Subject: Towed float for surveying large sewers

We survey large sewers while they stay in service, and need a towed float that carries a laser scanner for the wall above the water, a profiling sonar for the wall and silt below it, and a video camera with its own lights. We want fifteen a year for our crews.

It goes in through a 600 mm manhole, and the chamber below gives room for 1.7 m of length. Two people carry it from the van, so keep it under 60 kg and allow for 300 N of lift at each end. Whatever has to be fitted at the foot of the shaft must go on without tools. It then runs in pipes from 900 mm to 3 m across, a third to two thirds full.

Our reel holds it at 100 mm/s on 1000 m of tether: 110 V DC, 16 ohm for the loop, a data pair and a strength member. Peak draw is 115 W. The line can pull with 600 N from astern, from above or from the side. In fast flow our drogue pulls from ahead on a two-legged bridle, with up to 300 N a leg.

We need a laser profile at least every 5 mm of travel and a sonar profile every 150 mm, with pitch and roll recorded to 0.2 degrees. It lives in sewage, rags and grit, so make it IP68, good for 10 m of water. It must stay afloat with any one compartment holed. Crews should be able to get at the electronics and lamps without dismantling the whole craft.

This is a premium product: losing one in a sewer costs us more than building it well. The builder is a general instrument and metalwork firm, with machining, sheet, tube and welding work, printing and board assembly, and outside suppliers for casting, moulding, forging, extrusion, rubber and coatings.

**Design reasoning**

## What the manhole and the pipe decide

The craft must be slim in the shaft and wide on the water. The load cases are 600 N on the line, 300 N on each bridle leg, 300 N at each carrying point, and 1 bar outside. The mass budget is 46 kg. My tally of the pieces comes nearer 52 kg, so I check with 52 until one is weighed.

## Buoyancy that lifts off by hand

Two sealed hulls, 127 mm across, hold the electronics and displace 17 litres each. Alone they sink. Two floats, 157 x 128 mm and on average 1.24 m long, add 25 litres each. That makes 84 litres, 1.6 times the mass, with about 40 mm of freeboard.

| Choice | Taken | Alternative | Why it loses |
|---|---|---|---|
| Buoyancy | Slim hulls and outrigger floats | Two 199 mm hulls, also 84 litres | Metacentric radius (waterplane inertia / volume) is 0.14 m against 0.6 m |
| Passing the shaft | Floats come off | Floats fold up against the rails | Needs a 586 mm circle: 7 mm a side |
| Sonar sweep | Motor in oil | Dry motor, shaft seal | The seal drags on a small motor, and once worn lets oil into it |
| Camera | Fixed 185 degree lens, view turned in software | Pan and tilt head | Two more sealed axes |

Each float is filled with 18.6 litres of closed-cell foam, so a torn skin costs about 6 litres. A flooded hull leaves 67 litres for 52 kg.

## A frame between four pulls

Two box rails, 50 x 25 x 3 mm, are joined by two milled saddles, and straps draw the hulls up to the saddles. Carried by its ends, the craft bends the rails with 510 N x 1.40 m / 8 = 89 N m. Two section moduli of 3.2 cm³ make that 14 MPa, before the nut holes.

The line pulls on a swivel eye in the stern saddle, level with the rails. From astern, 600 N x 208 mm / 4 = 31 N m. At the drilled middle, 40 mm of metal 20 mm thick carries 12 MPa. From the side or from above, the ring's 42 mm reach makes 25 N m. Tightened to 25 N m over its lock nut's own drag, the M12 stud holds about 10 kN, and its 24 mm collar would lift at about 39 N m.

People carry it by a crossbar at the bow and a hoop at the stern. The hoop is the harder-worked: 150 N a leg x 169 mm = 25 N m, about 120 MPa at the drilled tube if the welded bushes are ignored.

The lead behind the camera runs under a closed cowl, smooth, 196 mm wide and 1 mm clear of the encoder's cover, so no hand can grip it. An 8 mm bail there would be taken for a handle. Reaching 69 mm ahead of the hood, it would carry 255 N a leg x 69 mm = 17.6 N m, or 350 MPa, and bend. The hood cover has no webbing loop, which would invite the same lift.

## Hooking a float on over dark water

Each float has two arms with hook plates. The stern jaw slides onto a headed stud, then the bow is lowered onto its own stud and a sprung 10 mm bolt snaps into the rail. To remove it, the user draws the bolt 8 mm, lifts the bow about 2 degrees and slides the float 36 mm forward.

The stern jaw opens aft, so the bow jaw takes the drogue's 300 N. Its finger is 14.6 mm wide and 4 mm thick, and the lever is at most 6.6 mm: 14 MPa. A submerged float lifts with 244 N less its own weight of about 60 N, and the bow bolt holds under 100 N of that.

## Where each sensor can see

The transducer sits 27.5 mm behind the floats' transoms, so it looks sideways past them, and about 50 mm under the surface. The scanner's axis is 283 mm above the ground line. The floats' outer edges limit its view to 23 degrees below the horizontal.

**Laser sweep.** A 5 mN m brushless motor turns a 45 degree mirror directly at 2400 rpm. With an estimated 3 x 10⁻⁶ kg m², it reaches 251 rad/s in 0.15 s. Each 695 bearing, under 10 N of preload, takes about 0.04 mN m before grease drag.

**Sonar sweep.** A 0.9 degree stepper turns the transducer directly at 1 rev/s. Starting 3.4 x 10⁻⁶ kg m² within one 2.5 ms step takes 8.5 mN m. Oil drag adds about 2 mN m, perhaps 5 when cold. The motor gives 25 running and 40 holding. A rotary transformer passes the signal, so no wire twists.

## Power, light and leads

At 115 W the tether carries 1.29 A and 89 V arrives. The bought converters work down to 43 V. Twenty-two lamps at 0.145 A and 15 V take 48 W. Aluminium straps lead the side lamps' heat to the deck.

The near hull holds power and the far hull data, joined by one link. Risers lift the tether and deck connectors above the water. The link, camera and sonar plugs leave low on the stern caps, under shields that shed rags. Their leads rise at once and run in clips. Lenses, motors, rangefinder, modem, converters, connectors and inclinometer are bought.

## Fifteen a year: no tooling

| Pieces | Material | Process | What it asks of the shape |
|---|---|---|---|
| Hull tubes and seal collars | 6061-T6 | Sawn; turned and welded on | Seal bores sit in short rings, not in a 1.3 m tube |
| Hull caps, sonar body | 6061-T6 | Turned, then drilled | Round seats, flat port faces |
| Rails, crossbar | 6061-T6 tube | Sawn, drilled | Square ends, nuts set in thin walls |
| Saddles, clamps, scanner housings | 6061-T6 | Milled from plate | Flat profiles |
| Deck, float skins, hood cover | 5052-H32 | Laser cut, folded or rolled | Even sheet, open bends |
| Float cores | Foam | Sawn | Flat cuts |
| Hooks; studs; bolts | 316 stainless | Laser and bend; turned; sawn and ground | Plain sections at the wearing joints |
| Guard and hoop | 304 tube, 22 x 1.5 mm | Bent, welded | Room between bends |
| Lamp panels, scanner nose, plug shields, lead cowl | PA12 | Powder printed | Lamp sockets at many angles, no mould |
| Scan window; sonar boot over the transducer | Acrylic; PVC | Turned | Thin, even walls |

The hull tube's 2.5 mm wall collapses at about 2E/(1−ν²) x (t/D)³ = 1.2 MPa, against 0.1 MPa at 10 m.

## Building it and opening it again

The hulls are closed first and hung from the saddles, then the rails are bolted on. The sonar, tow eye and bow foot follow, then the wired deck with camera and scanner. Lamp panels, cover, cowl, crossbar and guard come next, and the floats last.

In service, an electronics tray slides out on its bow cap, with slack in its leads. A lamp board comes out through its screwed bezel. Ashore the craft stands on the guard's keel and the bow foot, with the sonar's skid 5 mm and the floats 10 mm clear.

## Check against the brief

| Target | Verdict |
|---|---|
| 600 mm manhole | Met: 348 x 334 mm without floats, 482 mm across the corners |
| 1.7 m length | Met: 1.51 m |
| Under 60 kg | To be weighed: 46 kg budgeted, about 52 expected |
| 900 mm pipe, a third to two thirds full | To be tested afloat: 25 to 35 mm clear at the tightest places |
| Pipes to 3 m | To be tested for sensor range |
| 600 N line, 300 N bridle legs, 300 N lifts | Met at the sections worked above, of which the worst carries 120 MPa in 304 steel that yields at about 205; the rest of each load path to be proof-loaded |
| No tools at the shaft's foot | Met: two jaws and a bolt with a knob hold each float |
| Profiles every 5 and 150 mm | Met: 2.5 and 100 mm; in water over 1.9 m deep, or with a wall over 1.85 m off, the sonar must turn slower, to hear the echo between two steps, which makes about 105 mm, or up to 143 mm with a float against the wall of a 3 m pipe and the far wall 2.65 m off |
| 110 V, 115 W through 16 ohm | Met: 89 V arrives, and 43 V is enough; the modem's data rate over 1000 m is to be tested |
| 0.2 degrees | Sensor reads to 0.1; mounting to be calibrated |
| IP68, 10 m | To be tested with all plugs mated, as are snagging of rags and wear by grit |
| Afloat when holed | Met on volume; heel to be tested |
| Access to electronics and lamps | Met: trays slide out at the bow caps, lamp boards through their bezels |
| Cost | Not costed |

These weak spots stay open until the buyer has said whether the crews can work with them:

- The scanner hides about 20 degrees round the camera's axis, so the video shows the walls better than the view straight along the pipe.
- In a 900 mm pipe that is a third or two thirds full, the floats hide about 10 mm of wall above the waterline from the laser, and up to their whole freeboard of about 40 mm where one rubs along the wall. A post about 40 mm taller would clear the first strip but none clears the second, so the survey software must mark whatever stays hidden as unmeasured, for a second run at another water level.
- Four plugs on the stern caps and the one on the sonar lie under water.
- No part is specified for explosive sewer gas. Which zone applies, if any, must be settled before release.

design.py (build123d, millimetres) builds the pieces and their assembly, and ends with product, the parts list, where each made piece names the folder of its shop programs. Its other words: bodies: what moves as one, the first standing still; joins: how the copies of a body hold; joints: a tree, each at 0 in the pose drawn; stops: copies that meet at the end of a range; springs: their two ends; cables: drawn only; order: each copy with the way it comes from, and how far; show: about six seconds of the product at work; yearly: how many are made in a year; spec: the ratings, loads, sizes and flows of such a product; drives: what moves each axis; tools: tool points with their payload. Part 1 of 5:

FILE: design.py
"""Towed sewer survey float: two instrument hulls under a deck, two hook-on floats, camera, lamp hood, laser scanner and sonar."""

import math
from functools import cache

from build123d import *


# x runs aft from the floats' transoms, the guard is at the stern. Handed pieces are drawn for the far side (+y outboard).
AFT, FORE, OUT, IN, UP, DOWN = (1, 0, 0), (-1, 0, 0), (0, 1, 0), (0, -1, 0), (0, 0, 1), (0, 0, -1)
SIDES = (-1, 1)
THIRDS, QUARTERS, DIAGONALS = (90, 210, 330), (0, 90, 180, 270), (45, 135, 225, 315)
PITCH = {3: 0.5, 4: 0.7, 5: 0.8, 6: 1, 8: 1.25, 12: 1.75}
CLEAR = {3: 3.4, 4: 4.5, 5: 5.5, 6: 6.6, 8: 9, 10: 11, 12: 13}
FINE = 1  # pitch of the M8, M10 and M12 threads of glands and connectors, and of bezels and dome ring
LEAD_IN, BORE_LEAD = 15, (1.2, 30)  # for O-rings: the angle in a tube's mouth; the widening and angle at a milled bore

# Floats. Afloat it trims a degree by the stern; ashore it stands level on the guard's keel and the bow foot, with floats and sonar off the ground.
FLOAT_L, FLOAT_W, FLOAT_H, FLOAT_IN, FLOAT_Z = 1220, 157, 128, 188, 10
BOW_SWEEP, BOW_RAKE = 34, 29
SKIN, SKIN_R, LID_FLANGE = 1.5, 3, 28
LAP_PLAY = 0.2  # lid and former in the trough, filled with sealant
RIVET_D, RIVET_DROP, RIVET_X = 4.8, 14, (-30, -160, -330, -550, -730, -930, -1120)
FORMER_L, FORMER_Z, FORMER_RIVET = 28, (10, 96), (-16, 53)
CORE_W, CORE_H, CORE_END, CORE_SETBACK = 144, 108, -32, 6
HARD_W, HARD_T, HARD_Y = 40, 12, (38, 123)

# Frame
RAIL_W, RAIL_H, RAIL_WALL, RAIL_R, RAIL_Y, RAIL_Z, RAIL_X = 50, 25, 3, 3, 129, 169.5, (-1308, -24)
RAIL_OUT, RAIL_IN, RAIL_TOP = RAIL_Y + RAIL_W / 2, RAIL_Y - RAIL_W / 2, RAIL_Z + RAIL_H / 2
RAIL_HOLE_X, RAIL_BLANK_X, RAIL_SPARE_X = (-967, -928, -835, -528, -464), (-716, -706, -589, -578), -162
RIVET_NUT = {4: (6, 11), 6: (9, 15)}  # shank and length of the blind rivet nuts
DECK_T, DECK_X, DECK_SCREW_X = 3, (-1085, -200), (-1068, -903, -426, -225)
DECK_TOP = RAIL_TOP + DECK_T
CROSSBAR, CROSSBAR_WALL, CROSSBAR_R, CROSSBAR_L, CROSSBAR_X, CROSSBAR_SCREW_Y = 25, 2, 2, 320, -1287, 142
BUSH_D, BUSH_WALL, BUSH_RISE = 10, 1.5, 3  # crush tubes in the crossbar and the hoop
BUSH_ROOM = 0.3  # the crossbar's are turned to length, and slide into the narrowest tube of a lot
SADDLE_T, SADDLE_X, SADDLE_BELLY, TONGUE_W, TONGUE_Z = 20, (-1048, -217), 143, 28, 118
SOLE_W, SOLE_H, SOLE_FLARE, BOW_FOOT_TOP = 120, 10, 36, 150  # takes the bow's weight off the latches ashore
STRAP_W, STRAP_T, STRAP_R, STRAP_GAP, STRAP_SCREW_Y, STRAP_TIP_Y, STRAP_SINK = 35, 1.5, 2, 2, 30, 21, 7  # the flange ends clear of the saddle's fillet
LINER_W, LINER_T, LINER_SET = 30, 1, 0.8  # free and squeezed
TOW_Z, TOW_RING, TOW_BAR, TOW_REACH, TOW_BASE = RAIL_Z, 50, 10, 42, (21, 10)  # a swivel eye, whose ring turns into the line of pull
TOW_THREAD, TOW_SHANK, TOW_SEAT, TOW_PIN = 12, 40, (24, 2), (13, 16)  # its stud is bolted through the saddle and seated on its face
TRAY_X, TRAY_W, TRAY_H, TRAY_T, TRAY_WINDOW = (-1010, -812), 226, 46, 2, (-985, -850, 15, 34)
BAR_X, BAR_T, BAR_H, BAR_SCREW_Z, BAR_FOOT_Y = (-998, -836), 12, 40, (22, 35), 80
TRAY_GROMMET = (-890, -62)
ENCODER_SIZE, ENCODER_X, ENCODER_HOLE_Y = (90, 70, 22), -905, 42
BOX_X, BOX_W, BOX_H, BOX_RIM, BOX_FLOOR, BOX_SCREW_X, BOX_SCREW_Y = (-490, -300), 128, 22, 8, 3, (-404, -367), 55
STRIP_SIZE, FILL_D, FILL_INSET = (16, 80, 12), 6, 18
LEAD_D, LEAD_X, LEAD_Y, DECK_ELBOW_X, CAMERA_PLUG_X = 4.5, (-342, -318), -8, -468, -1024
JOINER_D, JOINER_L, JOINER_TOP, JOINER_LEAN = 7.5, 18, (-205, 248), 32
LEAD_FAR_Y, FERRULE_X, TIE_X, PAIR_RISE = 34, (-197, -173), (-386, -345), 7
KEEL_TIE_X, BOX_CLIP_X = (-600, -765, -930), (-470, -340)  # under the deck and the junction box, for the camera's lead
LINK_CLIP_X, SPINE_CLIP_X, SPINE_CLIP_Z = -66, (-165, -100), 114  # on the spine, which carries the leads above the water
LEAD_CLIP_D, BUNDLE_CLIP_D, LEAD_CLIP_REACH = 6, 12, 12
INLINE_X, INLINE_Y, INLINE_D, CLIP_X, CLIP_REACH, PAIR_CLIP = (-271, -200), -70, 20, -242, 18, (-242, 56)
CLIP_SLIT = 1  # stays open between the ears of the clip that grips the inline connector

# Arms, hooks and latches
ARM_W, ARM_H, ARM_L, ARM_CAP_T, STERN_ARM_X, BOW_ARM_X = 50, 40, 117, 3, -315, -1178
ARM_ROW_X, ARM_ROW_Y, ARM_SINK, ARM_SINK_D = 13, (21, 46, 91, 109), 9, 10.5
ARM_CAP_HOLES, ARM_SIDE_Y, ARM_SIDE_Z, EYE_Y, EYE_Z = ((-19, 26), (0, 18), (19, 26)), (32, 65, 100), 7, 100, 21
HOOK_T, HOOK_LIP, LIP_PLAY, JAW_PLAY, HOOK_HOLES = 4, 23, 1, 0.5, ((-17, 10), (17, 10), (-17, 29), (17, 29))
STUD_Z, STERN_STUD, BOW_STUD, STUD_NECK, STUD_SPIGOT, STUD_HEAD, STUD_L = 29, 43, 70, 12, 10, 18, 15
STUD_LEAD = 20  # the cone under a stud's head draws the jaw in against the rail
BOLT_D, BOLT_PLAY, BOLT_L, BOLT_NOSE, BOLT_BEVEL, BOLT_TRAVEL, BOLT_HOLE, STEM_Y = 10, 0.1, 85, -10, 35, 8, 11, 9
GUIDE_D, GUIDE_L, GUIDE_Y, LATCH_DRAIN, LATCH_VENT = 12, (5, 15), (0, 58), (6, 13), (5, 87)  # the bolt's bushes; diameter and place of its drains
SPRING_D, SPRING_WIRE, SPRING_COILS, SPRING_FREE = 10, 1, 19, 62  # 13 N shot, 18 N drawn
KNOB_D, KNOB_Z, STEM_D, STEM_L = 20, 64, 6, 40  # the stem is of A4-70
ARM_Y, ARM_Z, SPRING_L = RAIL_OUT + HOOK_T, FLOAT_Z + FLOAT_H, ARM_L - BOLT_NOSE - BOLT_L

# Hulls
HULL_D, HULL_Y, HULL_X, HULL_L = 127, 108, -1355, 1301
HULL_WALL, POD_TUBE_WALL, LAND_RUNOUT = 2.5, 3.2, 2  # as drawn; the pods' seal lands are bored out of theirs
HULL_Z, HULL_BORE = RAIL_Z - RAIL_H / 2 - HULL_D / 2, HULL_D - 2 * HULL_WALL
# A hull is too long for the lathe, so each seal land is bored in a thick collar, which is welded on and dressed flush
HULL_LAND, COLLAR_L, COLLAR_LIP, COLLAR_PLAY = 118, 50, 5, 0.4
HULL_MOUTH, POD_MOUTH = (121, 11), (56.2, 7.5)  # diameter and depth of the relief, in which the O-rings pass the screw holes unsqueezed
HULL_FLARE, POD_FLARE = 1.4, 0.4  # the mouths' lead-ins
CAP_SPIGOT, CAP_FLOOR, CAP_SEALS, CAP_CORD, CAP_SCREW = 36, -10, (20.5, 28.5), 3.5, 7
CAP_HOLLOW, CAP_STEP, CAP_THREAD = (96, 104), 14, (6.2, 7.4)  # 4 of metal stay between the screw holes, tapped and drilled so deep, and the dry side
CAP_ANGLES, BOW_FLANGE, BOW_R, STERN_FLANGE, STERN_D, STERN_LIP, STERN_RIBS = (30, 150, 270), 26, 24, 22, 124, 3, (-16, -9)
STERN_FLOOR, PULLER_X = -6, 25
PROBE_SIZE, PROBE_Y = (12, 4.5, 4), -54.5  # a leak probe in the bilge on each cap: afloat, 10 ml wet the stern's; hung by the tow eye, the bow's is lowest
PORT_R, PORTS = 38, {"link": (270, 340), "camera": (310, 50), "sonar": (230, 300)}  # low on the stern caps: angles of port and plug from inboard
PLUG_RISE, PLUG_REACH = 10, 16
SHIELD_D, SHIELD_H, SHIELD_WALL, SHIELD_R, SHIELD_TOP, SHIELD_ROOF, SHIELD_DRAIN = 120, 20, 2.5, 8, -17, 48, (6, 3)  # over those plugs
SHIELD_SCREW, SHIELD_BOSS, SHIELD_SINK = (10, -23), 12, (8.5, 2.5)
RISER_X, RISER_IN, RISER_AF, RISER_Z, RISER_L, RISER_BORE, RISER_PORTS = 10, 22, 24, 122, 81, 8, (39, 68)
RISER_SEAT = (9, 26)  # a flat 17.3 wide for the connectors' face seals: its distance from the axis, and its lower end
ELBOW_D, ELBOW_R, ELBOW_NUT, WING_T, WING_W, WING_X, WING_BEND, WING_SCREW_X = 22, 16, (22, 7), 4, 30, (6, -30, -52), 30, (-2, -15)
ELBOW_THREAD, ELBOW_PITCH, ELBOW_STUD, ELBOW_NECK, ELBOW_NECK_L, ELBOW_BORE = 16, 1.5, 11, 13.8, 2.8, 9  # adjustable studs to ISO 6149-3
PORT_DEPTH, PORT_CONE = 14, (17.8, 2.4, 15)  # their ports to ISO 6149-1: the thread's depth; mouth, depth and angle of the O-ring's cone
ROD_AT, ROD_L, SPACER_D, SPACER_WALL, SPACER_L, DISC_D, DISC_T = ((-30, -28), (30, -28)), 600, 10, 2, 60, 116, 6
# The tray's nuts pull up on metal alone: spacer, bush, flange, sleeve, flange, bush. The bushes set the squeeze of the pads, of 40 Shore A
ROD_BUSH_D, ROD_BUSH_HEAD, PAD_T, PAD_SET = 9, (16, 2), 4, 3.5
CHASSIS_L, CHASSIS_W, CHASSIS_T, CHASSIS_TOP, CHASSIS_DROP = 500, 84, 3, -8, 32
BOARD_T, BOARD_SIZE, BOARD_HOLES, BOARD_SITES, STANDOFF_L = 1.6, (80, 70), (70, 60), (70, 170), 10
MODULE_SIZE, MODULE_HOLES, MODULE_SITES, DESICCANT_SITE = (98, 56, 22), 44, (275, 385), 468
INLET_PLUGS = {"tether": (-30, 4), "link": (-30, -14), "lamp converter": (30, -12), "instrument converter": (30, 12)}
DRIVER_PLUGS = {"supply": (-30, -12), "link": (-30, 14), "leak probe": (-10, 28), "near lamps": (30, -12), "far lamps": (30, 12)}
CONTROL_PLUGS = {"supply": (-30, -12), "link": (-12, -28), "scanner": (10, -28), "switch": (30, -16), "modem": (30, 0), "inclinometer": (30, 16),
                 "leak probe": (10, 28), "camera": (-12, 28), "sonar": (-30, 12)}
CHASSIS_Z = CAP_FLOOR + SPACER_L + ROD_BUSH_HEAD[1] + DISC_T + PAD_SET

# Guard
GUARD_D, GUARD_WALL, GUARD_R, GUARD_X, GUARD_START, HOOP_Y, HOOP_TOP, LEG_LEAN = 22, 1.5, 35, 117, -82, 117, 297, 25
GUARD_Y, GUARD_Z = HOOP_Y + GUARD_D + 0.5, RAIL_TOP + GUARD_D / 2
GUARD_SCREW_X, PIN_X, PIN_D, GUSSET, GUSSET_T, GUARD_WASHER_D = (-71, -52), 40, 6, (62, 75), 2, 18

# Pods: the sonar's and the camera's tube, cap and tray
POD_D, POD_WALL, POD_L, POD_SPIGOT, POD_FLANGE, POD_SCREW, POD_SEAL, POD_CORD = 61, 3, 230, 20, 5, 5, 13, 2
POD_BORE = POD_D - 2 * POD_WALL
SHELF_L, SHELF_W, SHELF_T, SHELF_TOP, SHELF_RISE, SHELF_SCREWS = 175, 44, 1.5, -10, 24, ((-14, 4), (14, 4))
CARD_SIZE, CARD_HOLES, CARD_SITE, CARD_STANDOFF, SENDER_SITE = (80, 42), (70, 32), 62, 6, 140
SENDER_SIZE, SENDER_HOLES = (60, 38, 14), (-22, 22)
SONAR_PLUGS = {"supply": (-30, 0), "transceiver": (22, -14), "motor": (30, 2), "index": (22, 14)}

# Sonar; along its axis the sizes are the product's x
SONAR_Z, POD_END, BODY_END, BOOT_FLANGE, BOOT_END, BOOT_D, BOOT_BORE, BOOT_PCD = 44, -45, -8, 10, 45, 38, 35, 50
SONAR_NOSE, SONAR_BEARINGS, STEPPER_Z, STEPPER = 3, (-57, -26), -46, (28, 16.4, 12)
BELL_D, BELL_FLANGE, BELL_PCD, SONAR_WIRE_R, SONAR_WIRE_D, SMALL_CORD = 30, (48, 4), 40, 11.5, 3.1, 1.5
BELL_RELIEF = 0.3  # ahead of the bell's spigot, so that it seats on its flange alone
COUPLER, HOLDER_D, HOLDER_Z, PIEZO, PIEZO_Z, PIEZO_FLOOR, SONAR_SPINDLE, INDEX_MAGNET = (18, 8, 3), 29, (7.5, 38), (18, 3), 27.5, 8, 80, (4, 2)
COUPLER_SINK = 1  # each half of the rotary transformer sits in a recess, and a sleeve keeps them 0.5 apart
PIEZO_LEADS, BELL_LEAD_D, CUSHION = (240, 300), 4, (30, 3)  # the foam cushion takes up the oil's expansion
CLAMP_W, CLAMP_T, CLAMP_GAP, CLAMP_TOP, CLAMP_SCREW_Y, CLAMP_SINK_Z, SPINE_SCREW_Z = 84, 32, 1, 116, 36, 24, (85, 108)
CLAMP_SHOULDER, CLAMP_SHOULDER_R, CLAMP_NECK, CLAMP_CHINE = 82, 20, (24, 100), 12
SPINE_T, SPINE_X, SPINE_Z, SPINE_SLOPE, HANGER_SCREW_Z = 20, (SADDLE_X[1] + SADDLE_T / 2, -42), (78, 143), (-150, -85), (125, 137)
CLAMP_X = (SPINE_X[0] - CLAMP_T / 2, SPINE_X[1] + CLAMP_T / 2)
SKID_W, SKID_T, SKID_Z, SKID_END, SKID_TOP, SKID_R, SKID_PAD, SKID_SCREW_Y = 18, 3, 5, 100, 95, 28, 58, 22
SKID_NECK, SKID_NECK_X = 6, (-4, 38)  # the neck runs on past the transducer, whose beam passes on both sides of it
CAGE_D, CAGE_END, CAGE_R, CAGE_SINK = 5, 89, 18, 14
CAGE_HOLE = 5.6  # takes up the scatter of the bent legs, and is filled with epoxy

# Spindles of both sweeps, in 695 bearings
SPINDLE_D, BEARING_D, BEARING_W, INNER_RING, SHOULDER_BORE, HUB_D = 5, 13, 4, 7.6, 11, 7
HUB_COLLAR = (9, 2)  # the rotor's stop
WAVE_WASHER, WAVE_GAP = (12.8, 10.2, 1), 0.8

# Laser scanner; along its axis the sizes count from the scan plane
SCAN_X, SCAN_Z, CASE, CASE_R, FOOT_W, FOOT_DROP = -285, 283, 72, 11, 66, 50
MOTOR_BOX_Z, BASE_Z, WINDOW_SINK = (-40, -12), (13, 53), 6
WINDOW_D, WINDOW_BORE, WINDOW_WALL = (54, 45), (48, 39), 2  # fore and aft: a cone of 8 degrees, which throws its own reflection off the receiver
WINDOW_RING, WINDOW_RING_PCD = (69, 52.4, 1), 62
CAN_D, CAN_END, CAN_SPIGOT, CAN_MOUTH, CAN_BELL = 30, -72, 28, -34, 24
SCAN_BEARINGS, MOTOR_Z, MOTOR, SCAN_SPINDLE, BOX_POCKET = (-68, -41), -60, (22, 12.6, 12), 55, (50, -30)
MIRROR_D, MIRROR_T, MIRROR_FOOT, CODE_DISC, READER_R, READER_PEGS, MOTOR_GLAND_R = 20, 2, -25.5, (42, 0.5), 18.5, (2.5, 8), 22
MIRROR_SEAT_W, MIRROR_NECK, MIRROR_FILLET, POISE_R, POISE_Z = 14, 8, 3.2, 15, (-21, -18, -13)  # two lugs balance the rotor in two planes, to 0.7 g mm
RANGER, BASE_POCKET, LID_T, LID_PCD, LID_GLANDS = (30, 34, 11), (54, 25), 4, 63, ((-11, -11), (0, 0), (11, -11))
SCAN_BOARD_D, SCAN_BOARD_FLAT, SCAN_BOARD_PCD, SCAN_SPACER, RANGER_FLANGE = 52, 21, 40, 12, (50, 2)
SCAN_PLUGS = {"supply": (9.5, -12), "Ethernet": (-9.5, -13.5), "motor": (-7, -5.5), "code reader": (5.5, -3), "rangefinder": (0, 16.8)}
NOSE, NOSE_R, NOSE_WALL, NOSE_TIP, NOSE_BOSS, NOSE_VENT = 80, 14, 3, 94, 4, (-22, 26)
CHANNEL_T, CHANNEL_Z, CHANNEL_DROP, CHANNEL_SCREW_Z, CHANNEL_SCREW_DROP = 3, (-39, 51), 66, (-29, -18, 23, 41), 41
BRACE_Z, BRACE_T, BRACE_H, BRACE_DROP, BRACE_SCREW_GAP = 4, 10, 20, 46.5, 11
POST, POST_X, POST_SCREWS = (30, 25), -278, (-7, 7)
LID_Z, LID_SPIGOT, LID_ROOM, LID_BOSS, GLAND_THREAD = BASE_Z[1], 5, (44, 56), 48, 5  # hollow, for the plugs and the slack of their leads
LID_TOP = LID_ROOM[1] + GLAND_THREAD

# Camera; along its axis the sizes count from the barrel's mouth
CAMERA_X, CAMERA_Z, HEAD_D, NECK_D, FACE_D = -562, 279, 104, 84, 66
HEAD_Z = (14, 40, 65, 99, 118)  # neck, rear cone, drum, face cone, face
FACE_PCD, FACE_SINK_Z, HEAD_SEAMS, SEAM = 84, 103, ((NECK_D, 19), (NECK_D, 38), (HEAD_D, 70), (HEAD_D, 96)), (1.5, 0.5)
HEAD_BORE, HEAD_ROOM, IMAGER_Z, IMAGER_PCD, LENS_BARREL, FACE_SPIGOT = 30, 50, 76, 40, 28, (62, 9)
FLAT_R, BLADE_W, BLADE_T, BLADE_SCREWS, BLADE_SCREW_Z = 50.3, 26, 1.5, (-7, 7), 84
PRONG_D, PRONG_Z, PRONG_DIP = 3, (91, 110, 142), 14  # they give in a knock; each is changed with its blade, by two screws
DOME_D, DOME_RISE, DOME_FLANGE, DOME_FLANGE_T, DOME_WALL, RING_THREAD, RING_RISE = 50, 22, 56, 4, 3, 61, 3
CRADLE_X, CRADLE_T, CRADLE_W, CRADLE_STEM, CRADLE_EAR, CRADLE_SCREW_Y, CRADLE_FOOT_Y = (-776, -654), 15, 88, 62, 15, 38, 22
FORE_CAP_X, FORE_CAP_RELIEF = (-802, -756), 7

# Lamp hood
HOOD_X, HOOD_R, HOOD_CENTRE, HOOD_EDGE_R, HOOD_WALL, HOOD_LIP_Y = (-805, -552), 193, (-23, 132), 10, 4, 22
LAMP_X, LAMP_PITCH, LAMP_FIRST, LAMP_STEP = -707, 106, 26.7, 10
LAMP_AIM, LAMP_FLARE = ((14, 0, 5), (37, 0, 3), (48, 3, 3), (58, 8, 4), (66, 12, 5)), (0, 5, 15, 25, 35)  # each row: elevation, turn aft, recess; its mouth's flare
CUP_D, CUP_L, CUP_FLOOR, BEZEL_THREAD, BEZEL_L, BEZEL_BORE, LAMP_BOARD_D = 48.8, 15.5, 2.6, 45, 6, 38, 37
LAMP_BOARD_T = 1  # thin laminate with copper islands and vias under the LEDs, in place of a metal core
# A side lamp's 1.6 W of heat go from its cup's tail into a strap, and through a gap pad into deck and rail: the top cups run 30 K over the air
CUP_TAIL, CUP_NIPPLE, HEAT_W, HEAT_T, HEAT_TIP, HEAT_SHIFT, HEAT_KNEE_Y = (26, 3), (10, 10), 40, 3, 30, -2, 130
HEAT_PAD_X, HEAT_PAD_Y, HEAT_PAD_T, HEAT_PAD_SET = (-785, -580), (100, 126), 2, 1.6  # free and squeezed
LENS_D, LENS_SEAT, GLAND_DEPTH, SOCKET_D, SOCKET_WALL, LAMP_WIRE_HOLE = 40.6, 9.5, 2.2, 49.4, 3, 5
BEZEL_RELIEF = 0.2  # under the bezel, so that it bears on the lens's flange alone
LED_R, LENS_PEG_R, LENS_PEG_D = 10, 15, 2  # two pegs set each lens over its LEDs
PANEL_HOLE_Y, PANEL_HOLE_Z, PANEL_HOLE_D = 89, (254, 271), 5
END_LAMP, END_LAMP_D, END_LAMP_L, END_LAMP_SPIGOT, LAMP_SOCKET = (112, 217), 50, 38, 20, (62, 228)
TAB_X, TAB_W, TAB_T, TAB_Z, TAB_SCREW_Z, TAB_SCREW_GAP = (-770, -654), 46, 3, (161, 212), 202, 25
COVER_R, COVER_T, COVER_TOP, COVER_SCREW_X, COVER_SCREW_ANGLE, EAR_W, EAR_REACH = 95, 3, 322, (-766, -654), 21, 20, 46
COWL_L, COWL_WALL, COWL_R, COWL_GAP, COWL_SCREW_X, COWL_SCREW_ANGLE = 115, 3, 50, 1, -792, 24
COWL_TONGUE = (45, 23)  # half its width, and its length on the hood cover


def cos(degrees):
    return math.cos(math.radians(degrees))


def sin(degrees):
    return math.sin(math.radians(degrees))


def tan(degrees):
    return math.tan(math.radians(degrees))


# ---------------------------------------------------------------- places

def spot(x, y, z, way=UP, across=None):
    """A place whose z points out of a hole, or up a screw's head."""
    return Location(Plane((x, y, z), x_dir=across, z_dir=way))


def axial(x, y, z):
    """The frame of a round unit that lies lengthwise: z aft, y up."""
    return spot(x, y, z, AFT, OUT)


def circle_of(diameter, z, angles, way=UP):
    return [spot(diameter / 2 * cos(a), diameter / 2 * sin(a), z, way) for a in angles]


def radial(diameter, z, angles):
    return [spot(diameter / 2 * cos(a), diameter / 2 * sin(a), z, (cos(a), sin(a), 0)) for a in angles]


def raised(places, by):
    return [place * Pos(0, 0, by) for place in places]


def turned_over(places):
    return [place * Rot(180, 0, 0) for place in places]


def within(frames, places):
    return [frame * place for frame in (frames if isinstance(frames, list) else [frames]) for place in places]


def both_sides(places, flat=False):
    """The far side's places, the near side's first. A flat piece is laid on its other face there."""
    def near(place):
        plane = Plane(place)
        origin, across, way = (Vector(v.X, -v.Y, v.Z) for v in (plane.origin, plane.x_dir, plane.z_dir))
        return spot(*origin, -way if flat else way, across)
    return [near(place) for place in places] + places


def corners(length, width, x=0, z=0):
    return [spot(x + i * length / 2, j * width / 2, z) for i in SIDES for j in SIDES]


def bow_x(y, z):
    """Where a float's bow plane lies, in the float's frame."""
    return -FLOAT_L - (FLOAT_W / 2 - y) * tan(BOW_SWEEP) + (FLOAT_H - z) * tan(BOW_RAKE)


def on_cover(x, angle):
    return spot(x, COVER_R * sin(angle), COVER_R * cos(angle), (0, sin(angle), cos(angle)))


def lamp_place(row, column):
    """The face of a side lamp: five staggered rows of two."""
    angle, (rise, turn, recess) = LAMP_FIRST + row * LAMP_STEP, LAMP_AIM[row]
    mouth = (LAMP_X + (column - row % 2 / 2) * LAMP_PITCH, HOOD_CENTRE[0] + HOOD_R * cos(angle), HOOD_CENTRE[1] + HOOD_R * sin(angle))
    return spot(*mouth, (sin(turn), cos(turn) * cos(rise), cos(turn) * sin(rise))) * Pos(0, 0, -recess)


def stern_port(side, name):
    """On a stern cap's face, with x along the plug's lead."""
    at, aim = PORTS[name]
    return spot(PORT_R * cos(at), side * PORT_R * sin(at), -STERN_FLANGE, DOWN, (cos(aim), side * sin(aim), 0))


FLOAT = Pos(0, FLOAT_IN + FLOAT_W / 2, FLOAT_Z)
BOW_PLANE = Plane((bow_x(0, FLOAT_H / 2), 0, FLOAT_H / 2), x_dir=(tan(BOW_SWEEP), 1, 0), z_dir=(-1, tan(BOW_SWEEP), -tan(BOW_RAKE)))
BOW_ARM, STERN_ARM = Pos(BOW_ARM_X, ARM_Y, ARM_Z), Pos(STERN_ARM_X, ARM_Y, ARM_Z)
ARMS = [BOW_ARM, STERN_ARM]
RAIL, DECK = Pos(0, RAIL_Y, RAIL_Z), Pos(0, 0, DECK_TOP)
HULLS = [axial(HULL_X, s * HULL_Y, HULL_Z) for s in SIDES]
STERN_CAPS = [spot(HULL_X + HULL_L, s * HULL_Y, HULL_Z, FORE, (0, -s, 0)) for s in SIDES]
SHIELDS = [axial(HULL_X + HULL_L + STERN_FLANGE, s * HULL_Y, HULL_Z) for s in SIDES]
CHASSIS = within(HULLS, [spot(0, CHASSIS_TOP, CHASSIS_Z, OUT, UP)])
RISERS = [Pos(RISER_X, s * (HULL_Y - RISER_IN), RISER_Z) for s in SIDES]
SONAR, SCANNER, CAMERA = axial(0, 0, SONAR_Z), axial(SCAN_X, 0, SCAN_Z), axial(CAMERA_X, 0, CAMERA_Z)
PODS = [SONAR * Pos(0, 0, POD_END - POD_L), CAMERA * Pos(0, 0, -POD_L)]
SHELVES = within(PODS, [spot(0, SHELF_TOP, POD_SPIGOT, OUT, UP)])
CLAMPS, CRADLES = [axial(x, 0, SONAR_Z) for x in CLAMP_X], [axial(x, 0, CAMERA_Z) for x in CRADLE_X]
SADDLES = [axial(x, 0, 0) for x in SADDLE_X]
COVER, COWL = Pos(0, 0, COVER_TOP - COVER_R), axial(HOOD_X[0], 0, COVER_TOP - COVER_R)
PANEL = Pos(HOOD_X[1], 0, DECK_TOP)
LONG_ROWS, SHORT_ROWS = (0, 2, 4), (1, 3)
LAMP_CHAIN = [(row, column) for column in (1, 0) for row in LONG_ROWS + SHORT_ROWS[::-1]]
SIDE_LAMPS = [lamp_place(*lamp) for lamp in LAMP_CHAIN]
END_LAMP_FOOT = spot(HOOD_X[1], *END_LAMP, AFT)
LAMPS = both_sides(raised([END_LAMP_FOOT], END_LAMP_L) + SIDE_LAMPS)
BLADES = [CAMERA * Rot(0, 0, a) for a in QUARTERS]

# Hole patterns, each in the frame of the piece that carries it or in the product's
LID_RIVETS = [spot(x, s * FLOAT_W / 2, FLOAT_H - RIVET_DROP, (0, s, 0)) for s in SIDES for x in RIVET_X]
FORMER_RIVETS = [spot(FORMER_RIVET[0], s * FLOAT_W / 2, FORMER_RIVET[1], (0, s, 0)) for s in SIDES]
ARM_HOLES = [spot(ARM_ROW_X, y, ARM_H) for y in ARM_ROW_Y]
ARM_CAP_SCREWS = [spot(x, ARM_L + ARM_CAP_T, z, OUT) for x, z in ARM_CAP_HOLES]
HOOK_SCREWS = [spot(x, -HOOK_T, z, IN) for x, z in HOOK_HOLES]
BOW_EYE, STERN_EYE = spot(-ARM_W / 2, EYE_Y, EYE_Z, FORE, UP), spot(ARM_W / 2, EYE_Y, EYE_Z, AFT, UP)
STUDS = [BOW_ARM * spot(BOW_STUD, -HOOK_T, STUD_Z, OUT), STERN_ARM * spot(STERN_STUD, -HOOK_T, STUD_Z, OUT)]
LATCH = BOW_ARM * spot(0, 0, STUD_Z, OUT, UP)
DECK_NUTS = [spot(x, RAIL_Y, RAIL_TOP) for x in DECK_SCREW_X]
SPARE_NUT, CROSSBAR_NUT = spot(RAIL_SPARE_X, RAIL_Y, RAIL_TOP), spot(CROSSBAR_X, CROSSBAR_SCREW_Y, RAIL_TOP)
GUARD_NUTS = [spot(x, HOOP_Y, RAIL_TOP) for x in GUARD_SCREW_X]
TAB_NUTS, STRAP_BOLTS, RAIL_BLANKS = ([spot(x, RAIL_OUT, RAIL_Z, OUT) for x in row] for row in (TAB_X, SADDLE_X, RAIL_BLANK_X))
TAB_INSERTS = [spot(x + s * TAB_SCREW_GAP / 2, RAIL_OUT, TAB_SCREW_Z, OUT) for x in TAB_X for s in SIDES]
STRAP_SCREWS = [spot(s * STRAP_SCREW_Y, RAIL_TOP, 0, OUT) for s in SIDES]
HANGER_SCREWS = [spot(SADDLE_X[1] - SADDLE_T / 2, 0, z, FORE) for z in HANGER_SCREW_Z]
BOW_FOOT_SCREWS = [spot(SADDLE_X[0] + SADDLE_T / 2, 0, z, AFT) for z in HANGER_SCREW_Z]
UNDER_DECK = {
    "bar": [spot(x, s * BAR_FOOT_Y, RAIL_TOP, DOWN) for x in BAR_X for s in SIDES],
    "cradle": [spot(x, s * CRADLE_FOOT_Y, RAIL_TOP, DOWN) for x in CRADLE_X for s in SIDES],
    "post": [spot(POST_X + x, 0, RAIL_TOP, DOWN) for x in POST_SCREWS],
}
BOX_SCREWS = [spot(x, s * BOX_SCREW_Y, DECK_TOP) for x in BOX_SCREW_X for s in SIDES]
FILL_HOLES = [spot(x - s * FILL_INSET, s * (BOX_SCREW_Y - FILL_INSET), -BOX_H, DOWN) for x, s in zip(BOX_X, SIDES)]
CLIP_HOLES = [spot(CLIP_X, INLINE_Y + CLIP_REACH, DECK_TOP), spot(PAIR_CLIP[0], PAIR_CLIP[1] - CLIP_REACH, DECK_TOP)]
BOX_CLIPS = [spot(x, BOX_SCREW_Y, RAIL_TOP - BOX_H, DOWN, FORE) for x in BOX_CLIP_X]
LINK_CLIP, SPINE_CLIPS = spot(LINK_CLIP_X, 0, CLAMP_TOP, UP, OUT), [spot(x, SPINE_T / 2, SPINE_CLIP_Z, OUT, FORE) for x in SPINE_CLIP_X]
ENCODER_HOLES = [spot(ENCODER_X, s * ENCODER_HOLE_Y, DECK_TOP) for s in SIDES]
GROMMETS = [spot(x, y, DECK_TOP) for y in (LEAD_Y, LEAD_FAR_Y) for x in LEAD_X]
DECK_SOCKETS = [spot(x, 0, DECK_TOP, UP, AFT) for x in (DECK_ELBOW_X, CAMERA_PLUG_X)]
TRAY_SCREWS = [spot(x, s * TRAY_W / 2, z, (0, s, 0)) for x in BAR_X for s in SIDES for z in BAR_SCREW_Z]
CAP_SCREWS = radial(HULL_D, CAP_SCREW, CAP_ANGLES)
SHIELD_SCREWS = [spot(s * SHIELD_SCREW[0], SHIELD_SCREW[1], SHIELD_H) for s in SIDES]
STERN_PORTS = [[stern_port(-1, "link")], [stern_port(1, name) for name in PORTS]]
WING_SCREWS = [spot(x, 0, -STERN_FLANGE, DOWN) for x in WING_SCREW_X]
ELBOW_PORTS = [spot(HULL_X + HULL_L + STERN_FLANGE - RISER_X, 0, HULL_Z - RISER_Z, AFT), spot(0, 0, 0, DOWN)]
PULLER_HOLES = [spot(s * PULLER_X, 0, -BOW_FLANGE, DOWN) for s in SIDES]
RODS = [spot(x, y, CAP_FLOOR) for x, y in ROD_AT]
BOARD_POSTS = [place for site in BOARD_SITES for place in corners(*BOARD_HOLES, site, -CHASSIS_T)]
MODULE_NUTS = [spot(site + s * MODULE_HOLES, 0, -CHASSIS_T, DOWN) for site in MODULE_SITES for s in SIDES]
RISER_SOCKETS = [spot(-RISER_SEAT[0], 0, z, FORE) for z in RISER_PORTS]
POD_CAP_SCREWS, POD_MOUTH_SCREWS = radial(POD_D, POD_SCREW, THIRDS), radial(POD_D, POD_L - POD_SCREW, THIRDS)
SHELF_HOLES = [spot(x, y, POD_SPIGOT) for x, y in SHELF_SCREWS]
CARD_POSTS = corners(*CARD_HOLES, CARD_SITE, -SHELF_T)
SENDER_SCREWS = [spot(SENDER_SITE + x, 0, -SHELF_T, DOWN) for x in SENDER_HOLES]
BOOT_SCREWS = circle_of(BOOT_PCD, BOOT_FLANGE, DIAGONALS)
BELL_SCREWS = circle_of(BELL_PCD, POD_END - POD_SPIGOT, (30, 150, 270), DOWN)
BELL_LEADS, OIL_FILLER = (circle_of(2 * SONAR_WIRE_R - 2, POD_END - POD_SPIGOT - BELL_FLANGE[1], (a,), DOWN) for a in (90, 270))
CLAMP_SCREWS = [spot(s * CLAMP_SCREW_Y, CLAMP_SINK_Z - SONAR_Z, 0, IN) for s in SIDES]
SKID_HOLES = [spot(CLAMP_X[1], s * SKID_SCREW_Y, SKID_Z, DOWN) for s in SIDES]
HOLDER_SET_SCREW = radial(HOLDER_D, HOLDER_Z[0] + 7, (0,))
MIRROR_SET_SCREW = radial(MIRROR_SEAT_W, POISE_Z[1] - 1, (0,))
READER_HOLES = [spot(s * READER_PEGS[1] / 2, 0, 0) for s in SIDES]
MOTOR_LEAD_HOLE = circle_of(18.5, CAN_MOUTH, (225,))
WINDOW_SCREWS = circle_of(WINDOW_RING_PCD, MOTOR_BOX_Z[1] + WINDOW_RING[2], DIAGONALS)
LID_SCREWS = circle_of(LID_PCD, LID_Z + LID_T + NOSE_BOSS, QUARTERS)
SCAN_BOARD_POSTS = circle_of(SCAN_BOARD_PCD, BASE_POCKET[1], (30, 150, 270))
SCAN_GLANDS = [spot(x, y, LID_TOP) for x, y in LID_GLANDS]
MOTOR_GLAND = circle_of(2 * MOTOR_GLAND_R, MOTOR_BOX_Z[0], (225,), DOWN)
CHANNEL_SCREWS = [spot(s * FOOT_W / 2, -CHANNEL_SCREW_DROP, z, (s, 0, 0)) for z in CHANNEL_SCREW_Z for s in SIDES]
BRACE_SCREWS = [spot(s * FOOT_W / 2, k * BRACE_SCREW_GAP / 2 - BRACE_DROP, BRACE_Z, (s, 0, 0)) for s in SIDES for k in SIDES]
POST_TOP_SCREWS = [spot(0, CHANNEL_T - CHANNEL_DROP, POST_X - SCAN_X + x, OUT) for x in POST_SCREWS]
BLADE_HOLES = [spot(x, FLAT_R + BLADE_T, BLADE_SCREW_Z, OUT) for x in BLADE_SCREWS]
FACE_SCREWS = circle_of(FACE_PCD, FACE_SINK_Z, DIAGONALS)
IMAGER_SCREWS = circle_of(IMAGER_PCD, IMAGER_Z, THIRDS)
CRADLE_SCREWS = [spot(s * CRADLE_SCREW_Y, -CRADLE_EAR, 0, IN) for s in SIDES]
COVER_SCREWS = [on_cover(x, s * COVER_SCREW_ANGLE) for x in COVER_SCREW_X for s in SIDES]
COWL_SCREWS = [on_cover(COWL_SCREW_X, s * COWL_SCREW_ANGLE) for s in SIDES]
PINS = [spot(PIN_X, s * GUARD_Y, GUARD_Z + GUARD_D / 2, UP, AFT) for s in SIDES]

# Centre lines of tube and wire: corners, with the bend's radius as a fourth number
KEEL_Z = GUARD_Z - GUARD_Y / tan(LEG_LEAN)
KEEL_R = (GUARD_D / 2 - KEEL_Z) / (1 / sin(LEG_LEAN) - 1)
GUARD_PATH = [(GUARD_START, -GUARD_Y, GUARD_Z), (GUARD_X, -GUARD_Y, GUARD_Z, GUARD_R), (GUARD_X, 0, KEEL_Z, KEEL_R),
              (GUARD_X, GUARD_Y, GUARD_Z, GUARD_R), (GUARD_START, GUARD_Y, GUARD_Z)]
HOOP_PATH = [(GUARD_START, -HOOP_Y, GUARD_Z), (GUARD_X, -HOOP_Y, GUARD_Z, GUARD_R), (GUARD_X, -HOOP_Y, HOOP_TOP, GUARD_R),
             (GUARD_X, HOOP_Y, HOOP_TOP, GUARD_R), (GUARD_X, HOOP_Y, GUARD_Z, GUARD_R), (GUARD_START, HOOP_Y, GUARD_Z)]
CAGE_PATH = [(0, -BOOT_PCD / 2, BOOT_FLANGE - CAGE_SINK), (0, -BOOT_PCD / 2, CAGE_END, CAGE_R),
             (0, BOOT_PCD / 2, CAGE_END, CAGE_R), (0, BOOT_PCD / 2, BOOT_FLANGE - CAGE_SINK)]
PRONG_Y = FLAT_R + BLADE_T + PRONG_D / 2
PRONG_PATH = [(0, PRONG_Y, PRONG_Z[0]), (0, PRONG_Y, PRONG_Z[1], 2 * PRONG_D), (0, PRONG_Y - (PRONG_Z[2] - PRONG_Z[1]) * tan(PRONG_DIP), PRONG_Z[2])]


# ---------------------------------------------------------------- sketches and features

def line_through(points, closed=False):
    """Straights through corners (x, y, z); a fourth number rounds that corner."""
    where, edges, ends = [Vector(*p[:3]) for p in points], [], []
    for k, point in enumerate(points):
        here = where[k]
        if len(point) < 4:
            ends.append((here, None, here))
            continue
        back, on = (where[k - 1] - here).normalized(), (where[(k + 1) % len(where)] - here).normalized()
        half = back.get_angle(on) / 2
        reach = point[3] / tan(half)
        ends.append((here + back * reach, here + (back + on).normalized() * (point[3] / sin(half) - point[3]), here + on * reach))
    for k, (start, middle, end) in enumerate(ends):
        if middle is not None:
            edges.append(Edge.make_three_point_arc(start, middle, end))
        following = ends[(k + 1) % len(ends)][0]
        if (closed or k + 1 < len(ends)) and (following - end).length > 1e-6:
            edges.append(Edge.make_line(end, following))
    return Wire(edges)


def outline(*points):
    """A face in XY through corners (x, y); a third number rounds that corner."""
    face = Face(line_through([(p[0], p[1], 0, *p[2:]) for p in points], closed=True))
    return face if face.normal_at().Z > 0 else -face


def oblong(x0, x1, y0, y1, radius=None):
    return outline(*[(x, y, radius) if radius else (x, y) for x, y in ((x0, y0), (x1, y0), (x1, y1), (x0, y1))])


def symmetric(*half):
    """An outline from its half at +x, from the bottom up."""
    return outline(*half, *[(-p[0], *p[1:]) for p in reversed(half)])


def disc(diameter, x=0, y=0):
    return Face(Wire.make_circle(diameter / 2, Plane((x, y, 0))))


def folded(thickness, *points):
    """The section of bent sheet along its middle line; a third number is that bend's inside radius."""
    where, left, right = [Vector(*p[:2]) for p in points], [], []
    ways = [(b - a).normalized() for a, b in zip(where, where[1:])]
    for point, here, before, after in zip(points, where, ways[:1] + ways, ways + ways[-1:]):
        middle = before + after
        aside = Vector(-middle.Y, middle.X) * (thickness / 2 / (1 + before.dot(after)))
        inner_left = before.cross(after).Z > 0
        for row, sign, inner in ((left, 1, inner_left), (right, -1, not inner_left)):
            corner = here + aside * sign
            row.append((corner.X, corner.Y, *[r + (0 if inner else thickness) for r in point[2:]]))
    return outline(*left, *reversed(right))


def prism(face, axis, start, end, mode=Mode.ADD):
    """Extrudes a face along an axis. Its coordinates are (y, z) along X, (x, z) along Y and (x, y) along Z."""
    plane, way = {"X": (Plane.YZ.offset(start), AFT), "Y": (Plane.XZ.offset(-start), OUT), "Z": (Plane.XY.offset(start), UP)}[axis]
    extrude(plane * face, amount=end - start, dir=way, mode=mode)


def turn(*points, mode=Mode.ADD):
    """Revolves a half section of (diameter, z) corners about Z."""
    revolve(Plane.XZ * outline(*[(p[0] / 2, *p[1:]) for p in points]), Axis.Z, mode=mode)


def drum(diameter, z0, z1, bore=0, mode=Mode.ADD):
    turn((bore, z0), (diameter, z0), (diameter, z1), (bore, z1), mode=mode)


def hexagon(across_flats, z0, z1, mode=Mode.ADD):
    prism(outline(*[(across_flats / 2 / cos(30) * cos(a), across_flats / 2 / cos(30) * sin(a)) for a in range(30, 390, 60)]), "Z", z0, z1, mode)


def peg(places, diameter, depth, above=0, mode=Mode.ADD):
    with Locations(*raised(places, above)):
        Cylinder(diameter / 2, depth + above, align=(Align.CENTER, Align.CENTER, Align.MAX), mode=mode)


def hole(places, diameter, depth, above=0):
    peg(places, diameter, depth, above, Mode.SUBTRACT)


def tapped(places, size, depth, pitch=None, above=0, drilled=None):
    """A thread at its major diameter, drilled three pitches deeper."""
    pitch = pitch or PITCH[size]
    hole(places, size - pitch, drilled or depth + 3 * pitch, above)
    hole(places, size, depth, above)


def countersunk(places, size, depth):
    """For an ISO 10642 head."""
    hole(places, CLEAR[size], depth)
    with Locations(*places):
        Cone(size / 2, 1.12 * size, 0.62 * size, align=(Align.CENTER, Align.CENTER, Align.MAX), mode=Mode.SUBTRACT)


def gland_depth(cord):
    """Radial room of an O-ring, for a squeeze of 20 %."""
    return 0.8 * cord


def seal_groove(bore, z, cord):
    width = round(1.35 * cord, 1)
    drum(bore + 1, z - width / 2, z + width / 2, bore - 2 * gland_depth(cord), Mode.SUBTRACT)


def lead_in(places, bore):
    """Eases an O-ring into a milled bore."""
    wider, angle = BORE_LEAD
    with Locations(*places):
        Cone(bore / 2, (bore + wider) / 2, wider / 2 / tan(angle), align=(Align.CENTER, Align.CENTER, Align.MAX), mode=Mode.SUBTRACT)


def bent_stock(path, diameter, wall=0):
    line = line_through(path)
    section = disc(diameter) - disc(diameter - 2 * wall) if wall else disc(diameter)
    sweep(Plane(line @ 0, z_dir=line % 0) * section, line)


def local(frame, places):
    return within(frame.inverse(), places)


def near_side(piece):
    return mirror(piece, Plane.XZ)


# ---------------------------------------------------------------- floats

def float_channel(half, web_z, edge_z, setback):
    """A channel of float skin, twice `half` wide inside, whose three panels are cut square along the bow plane."""
    way = 1 if edge_z > web_z else -1
    flat, root = half - SKIN_R, web_z + way * SKIN_R
    prism(outline((-SKIN, -flat), (-SKIN, flat), (bow_x(flat, web_z) + setback, flat), (bow_x(-flat, web_z) + setback, -flat)), "Z", web_z, web_z - way * SKIN)
    for s in SIDES:
        y = s * half
        prism(outline((-SKIN, root), (-SKIN, edge_z), (bow_x(y, edge_z) + setback, edge_z), (bow_x(y, root) + setback, root)), "Y", y, y + s * SKIN)
        bend = folded(SKIN, (s * flat, web_z - way * SKIN / 2), (y + s * SKIN / 2, web_z - way * SKIN / 2, SKIN_R), (y + s * SKIN / 2, root))
        prism(bend, "X", max(bow_x(s * flat, web_z), bow_x(y, root)) + setback, -SKIN)


@cache
def make_far_trough():
    with BuildPart() as part:
        float_channel(FLOAT_W / 2 - SKIN, SKIN, FLOAT_H - SKIN - SKIN_R, 0)
        hole(LID_RIVETS + FORMER_RIVETS, RIVET_D + 0.2, SKIN)
    return part.part


def make_near_trough():
    return near_side(make_far_trough())


@cache
def make_far_lid():
    with BuildPart() as part:
        float_channel(FLOAT_W / 2 - 2 * SKIN - LAP_PLAY, FLOAT_H - SKIN, FLOAT_H - LID_FLANGE, SKIN)
        hole(LID_RIVETS, RIVET_D + 0.2, 2 * SKIN + LAP_PLAY)
        hole(local(FLOAT, within(ARMS, raised(ARM_HOLES[1:], -ARM_H))), CLEAR[6], SKIN)
    return part.part


def make_near_lid():
    return near_side(make_far_lid())


def make_transom():
    with BuildPart() as part:
        prism(oblong(-FLOAT_W / 2, FLOAT_W / 2, 0, FLOAT_H, SKIN + SKIN_R), "X", -SKIN, 0)
    return part.part

def make_bow_plate():
    half = FLOAT_W / 2 - SKIN
    rim = [BOW_PLANE.to_local_coords(Vector(bow_x(y, z), y, z)) for y, z in ((-half, SKIN), (half, SKIN), (half, FLOAT_H - SKIN), (-half, FLOAT_H - SKIN))]
    with BuildPart() as part:
        prism(outline(*[(p.X, p.Y, SKIN_R) for p in rim]), "Z", -SKIN / 2, SKIN / 2)
    return part.part


def make_former():
    y, x = FLOAT_W / 2 - 1.5 * SKIN - LAP_PLAY, -1.5 * SKIN
    with BuildPart() as part:
        prism(folded(SKIN, (-FORMER_L, -y), (x, -y, SKIN_R), (x, y, SKIN_R), (-FORMER_L, y)), "Z", *FORMER_Z)
        hole(FORMER_RIVETS, RIVET_D + 0.2, 2 * SKIN + LAP_PLAY)
    return part.part


@cache
def make_far_core():
    with BuildPart() as part:
        prism(oblong(-CORE_W / 2, CORE_W / 2, SKIN, SKIN + CORE_H), "X", bow_x(-FLOAT_W, FLOAT_H), CORE_END)
        split(bisect_by=Plane(BOW_PLANE.origin + Vector(CORE_SETBACK, 0, 0), z_dir=BOW_PLANE.z_dir), keep=Keep.BOTTOM)
    return part.part


def make_near_core():
    return near_side(make_far_core())


def make_hard_point():
    with BuildPart() as part:
        prism(oblong(-HARD_W / 2, HARD_W / 2, -HARD_T / 2, HARD_T / 2), "Y", *HARD_Y)
        hole([spot(0, y, HARD_T / 2) for y in ARM_ROW_Y[1:]], 6, HARD_T)
    return part.part


def arm_block(eye):
    prism(oblong(-ARM_W / 2, ARM_W / 2, 0, ARM_L), "Z", 0, ARM_H)
    hole(ARM_HOLES, CLEAR[6], ARM_H)
    hole(ARM_HOLES, ARM_SINK_D, ARM_SINK)
    tapped(raised(HOOK_SCREWS, -HOOK_T), 4, 10.5)
    tapped(raised(ARM_CAP_SCREWS, -ARM_CAP_T), 3, 8)
    tapped([eye], 8, 14)
    hole([spot(ARM_W / 2, y, ARM_SIDE_Z, AFT) for y in ARM_SIDE_Y], 3.5, 4)


@cache
def make_far_stern_arm():
    with BuildPart() as part:
        arm_block(STERN_EYE)
    return part.part


def make_near_stern_arm():
    return near_side(make_far_stern_arm())


@cache
def make_far_bow_arm():
    """The bolt runs in two bushes and is free of the bore between them; what falls in at the slot drops out at the drain."""
    slot, r, root, tip = CLEAR[STEM_D], STEM_D / 2, [spot(0, 0, STUD_Z, IN)], [spot(0, ARM_L, STUD_Z, OUT)]
    with BuildPart() as part:
        arm_block(BOW_EYE)
        hole(root, BOLT_HOLE, ARM_L)
        hole(root, GUIDE_D, GUIDE_L[0])
        hole(tip, GUIDE_D, ARM_L - GUIDE_Y[1])
        hole([spot(0, LATCH_DRAIN[1], 0, DOWN)], LATCH_DRAIN[0], STUD_Z)
        hole([spot(-ARM_W / 2, LATCH_VENT[1], STUD_Z, FORE)], LATCH_VENT[0], ARM_W / 2)
        prism(oblong(-slot / 2, slot / 2, STEM_Y - r, STEM_Y + BOLT_TRAVEL + r, r), "Z", STUD_Z, ARM_H, Mode.SUBTRACT)
    return part.part


def make_near_bow_arm():
    return near_side(make_far_bow_arm())


def make_arm_cap():
    with BuildPart() as part:
        prism(oblong(-ARM_W / 2, ARM_W / 2, 0, ARM_H, 1.5), "Y", ARM_L, ARM_L + ARM_CAP_T)
        countersunk(ARM_CAP_SCREWS, 3, ARM_CAP_T)
    return part.part


def hook_blank(lip_under, face):
    """A plate on the arm's root with a lip folded over the rail."""
    middle = lip_under + HOOK_T / 2
    prism(folded(HOOK_T, (-HOOK_T / 2, 0), (-HOOK_T / 2, middle, HOOK_T), (-HOOK_LIP, middle)), "X", -ARM_W, 2 * ARM_W)
    prism(face, "Y", -2 * HOOK_LIP, 1, Mode.INTERSECT)
    countersunk(HOOK_SCREWS, 4, HOOK_T)


@cache
def make_far_stern_hook():
    """Its jaw opens aft and is slid onto the stud."""
    jaw, tip, lip_end, top = (STUD_NECK + JAW_PLAY) / 2, STERN_STUD + 24, STERN_STUD - 3, RAIL_TOP - ARM_Z - 1
    with BuildPart() as part:
        hook_blank(DECK_TOP - ARM_Z + LIP_PLAY, outline(
            (-ARM_W / 2, 2), (ARM_W / 2, 2), (STERN_STUD, 13, 8), (tip, 13, 2), (tip, STUD_Z - jaw - 4), (STERN_STUD + 10, STUD_Z - jaw),
            (STERN_STUD - jaw, STUD_Z - jaw, jaw), (STERN_STUD - jaw, STUD_Z + jaw, jaw), (tip, STUD_Z + jaw, 2), (tip, top, 2),
            (lip_end, top), (lip_end, 2 * ARM_H), (-ARM_W / 2, 2 * ARM_H)))
    return part.part


def make_near_stern_hook():
    return near_side(make_far_stern_hook())


@cache
def make_far_bow_hook():
    """Its jaw opens downward and is dropped onto the stud."""
    jaw, tip = STUD_NECK / 2 + 0.8 * JAW_PLAY, BOW_STUD + 21
    with BuildPart() as part:
        hook_blank(RAIL_TOP - ARM_Z + LIP_PLAY, outline(
            (-ARM_W / 2, 2), (ARM_W / 2, 2), (BOW_STUD - jaw, 20), (BOW_STUD - jaw, STUD_Z + STUD_NECK / 2, jaw), (BOW_STUD + jaw, STUD_Z + STUD_NECK / 2, jaw),
            (BOW_STUD + jaw, 22), (tip - 7, 11, 2), (tip, 11, 2), (tip, 2 * ARM_H), (-ARM_W / 2, 2 * ARM_H)))
        hole([spot(0, 0, STUD_Z, OUT)], BOLT_HOLE, HOOK_T)
    return part.part


def make_near_bow_hook():
    return near_side(make_far_bow_hook())


def make_stud():
    foot, neck = -RAIL_WALL + 0.5, HOOK_T + 0.4
    with BuildPart() as part:
        turn((0, foot), (STUD_SPIGOT - 0.7, foot), (STUD_SPIGOT - 0.1, foot + 0.3), (STUD_SPIGOT - 0.1, 0), (STUD_NECK, 0), (STUD_NECK, neck),
             (STUD_HEAD, neck + (STUD_HEAD - STUD_NECK) / 2 * tan(STUD_LEAD)), (STUD_HEAD, STUD_L - 1), (STUD_HEAD - 2, STUD_L), (0, STUD_L))
        tapped([spot(0, 0, foot, DOWN)], 6, 9)
    return part.part


def make_latch_bolt():
    """The nose is bevelled underneath, so that it rides over the rail's edge when the bow is lowered; its top, which holds the float down, is whole."""
    with BuildPart() as part:
        drum(BOLT_D - BOLT_PLAY, BOLT_NOSE, BOLT_NOSE + BOLT_L)
        split(bisect_by=Plane((-BOLT_D / 2, 0, -HOOK_T), z_dir=(sin(BOLT_BEVEL), 0, cos(BOLT_BEVEL))))
        hole(radial(BOLT_D, STEM_Y, (0,)), STEM_D, BOLT_D + 1, above=1)
    return part.part


def make_latch_spring():
    with BuildPart() as part:
        drum(SPRING_D, 0, SPRING_L, SPRING_D - 2 * SPRING_WIRE)
    return part.part


# ---------------------------------------------------------------- frame and deck

@cache
def make_far_rail():
    w, h = RAIL_W / 2, RAIL_H / 2
    with BuildPart() as part:
        prism(oblong(-w, w, -h, h, RAIL_R) - oblong(RAIL_WALL - w, w - RAIL_WALL, RAIL_WALL - h, h - RAIL_WALL), "X", *RAIL_X)
        hole(local(RAIL, DECK_NUTS + [SPARE_NUT]), RIVET_NUT[4][0], RAIL_WALL)
        hole(local(RAIL, GUARD_NUTS + TAB_NUTS + [CROSSBAR_NUT]), RIVET_NUT[6][0], RAIL_WALL)
        hole(local(RAIL, STRAP_BOLTS), CLEAR[8], RAIL_W)
        hole(local(RAIL, STUDS), CLEAR[6], RAIL_W)
        hole(local(RAIL, STUDS), STUD_SPIGOT, RAIL_WALL)
        hole(local(RAIL, raised([LATCH], -HOOK_T)), BOLT_HOLE, RAIL_WALL)
        hole(local(RAIL, RAIL_BLANKS), 3, RAIL_WALL)
        hole([spot(x, w, 0, OUT) for x in RAIL_HOLE_X], 5.5, RAIL_WALL)
    return part.part


def make_near_rail():
    return near_side(make_far_rail())


def make_crossbar():
    out, bore = CROSSBAR / 2, CROSSBAR / 2 - CROSSBAR_WALL
    with BuildPart() as part:
        prism(oblong(-out, out, -out, out, CROSSBAR_R) - oblong(-bore, bore, -bore, bore), "Y", -CROSSBAR_L / 2, CROSSBAR_L / 2)
        hole([spot(0, s * CROSSBAR_SCREW_Y, out) for s in SIDES], CLEAR[6], CROSSBAR)
    return part.part


def bush(length):
    with BuildPart() as part:
        drum(BUSH_D, 0, length, BUSH_D - 2 * BUSH_WALL)
    return part.part


def make_crossbar_bush():
    return bush(CROSSBAR - 2 * CROSSBAR_WALL - BUSH_ROOM)


def make_hoop_bush():
    return bush(GUARD_D + BUSH_RISE)


def make_saddle():
    with BuildPart() as part:
        prism(symmetric((TONGUE_W / 2, TONGUE_Z, 3), (TONGUE_W / 2, SADDLE_BELLY, 7), (RAIL_IN, SADDLE_BELLY), (RAIL_IN, RAIL_TOP)), "Z", -SADDLE_T / 2,
            SADDLE_T / 2)
        hole([spot(s * HULL_Y, HULL_Z, SADDLE_T / 2) for s in SIDES], HULL_D, SADDLE_T)
        tapped([spot(s * RAIL_IN, RAIL_Z, 0, (s, 0, 0)) for s in SIDES], 8, 20)
        hole(STRAP_SCREWS, CLEAR[6], RAIL_TOP - SADDLE_BELLY)
        hole(STRAP_SCREWS, 11, STRAP_SINK)
        hole([spot(0, z, SADDLE_T / 2) for z in HANGER_SCREW_Z], CLEAR[5], SADDLE_T)
        hole([spot(0, TOW_Z, SADDLE_T / 2)], CLEAR[TOW_THREAD], SADDLE_T)
    return part.part


def make_bow_foot():
    stem, sole = TONGUE_W / 2, SOLE_W / 2
    with BuildPart() as part:
        prism(symmetric((sole, 0, 3), (sole, SOLE_H, 3), (stem, SOLE_FLARE, 20), (stem, BOW_FOOT_TOP, 3)), "Z", -SADDLE_T / 2, SADDLE_T / 2)
        hole([spot(0, z, SADDLE_T / 2) for z in HANGER_SCREW_Z], CLEAR[5], SADDLE_T)
    return part.part


def make_hull_strap():
    """Bolted to the rail's face, it passes under the hull and is drawn up to the saddle. The origin is on the hull's axis."""
    r, face = HULL_D / 2 + LINER_SET + STRAP_T / 2, RAIL_OUT - HULL_Y + STRAP_T / 2
    knee, flange = HULL_D / 2 - 2, SADDLE_BELLY - STRAP_GAP - STRAP_T / 2 - HULL_Z
    leaves = math.degrees(math.atan2(knee, face) - math.acos(r / math.hypot(face, knee)))
    step = (180 + leaves) / 3
    wrap = [(r / cos(step / 2) * cos(leaves - (k + 0.5) * step), r / cos(step / 2) * sin(leaves - (k + 0.5) * step), r - STRAP_T / 2) for k in range(3)]
    with BuildPart() as part:
        prism(folded(STRAP_T, (face, RAIL_TOP - HULL_Z), (face, knee, STRAP_R), *wrap, (-r, flange, STRAP_R), (STRAP_TIP_Y - HULL_Y, flange)), "X",
            -STRAP_W / 2, STRAP_W / 2)
        hole([spot(0, face + STRAP_T / 2, RAIL_Z - HULL_Z, OUT)], CLEAR[8], STRAP_T)
        hole([spot(0, STRAP_SCREW_Y - HULL_Y, flange + STRAP_T / 2)], 8.7, STRAP_T)
    return part.part
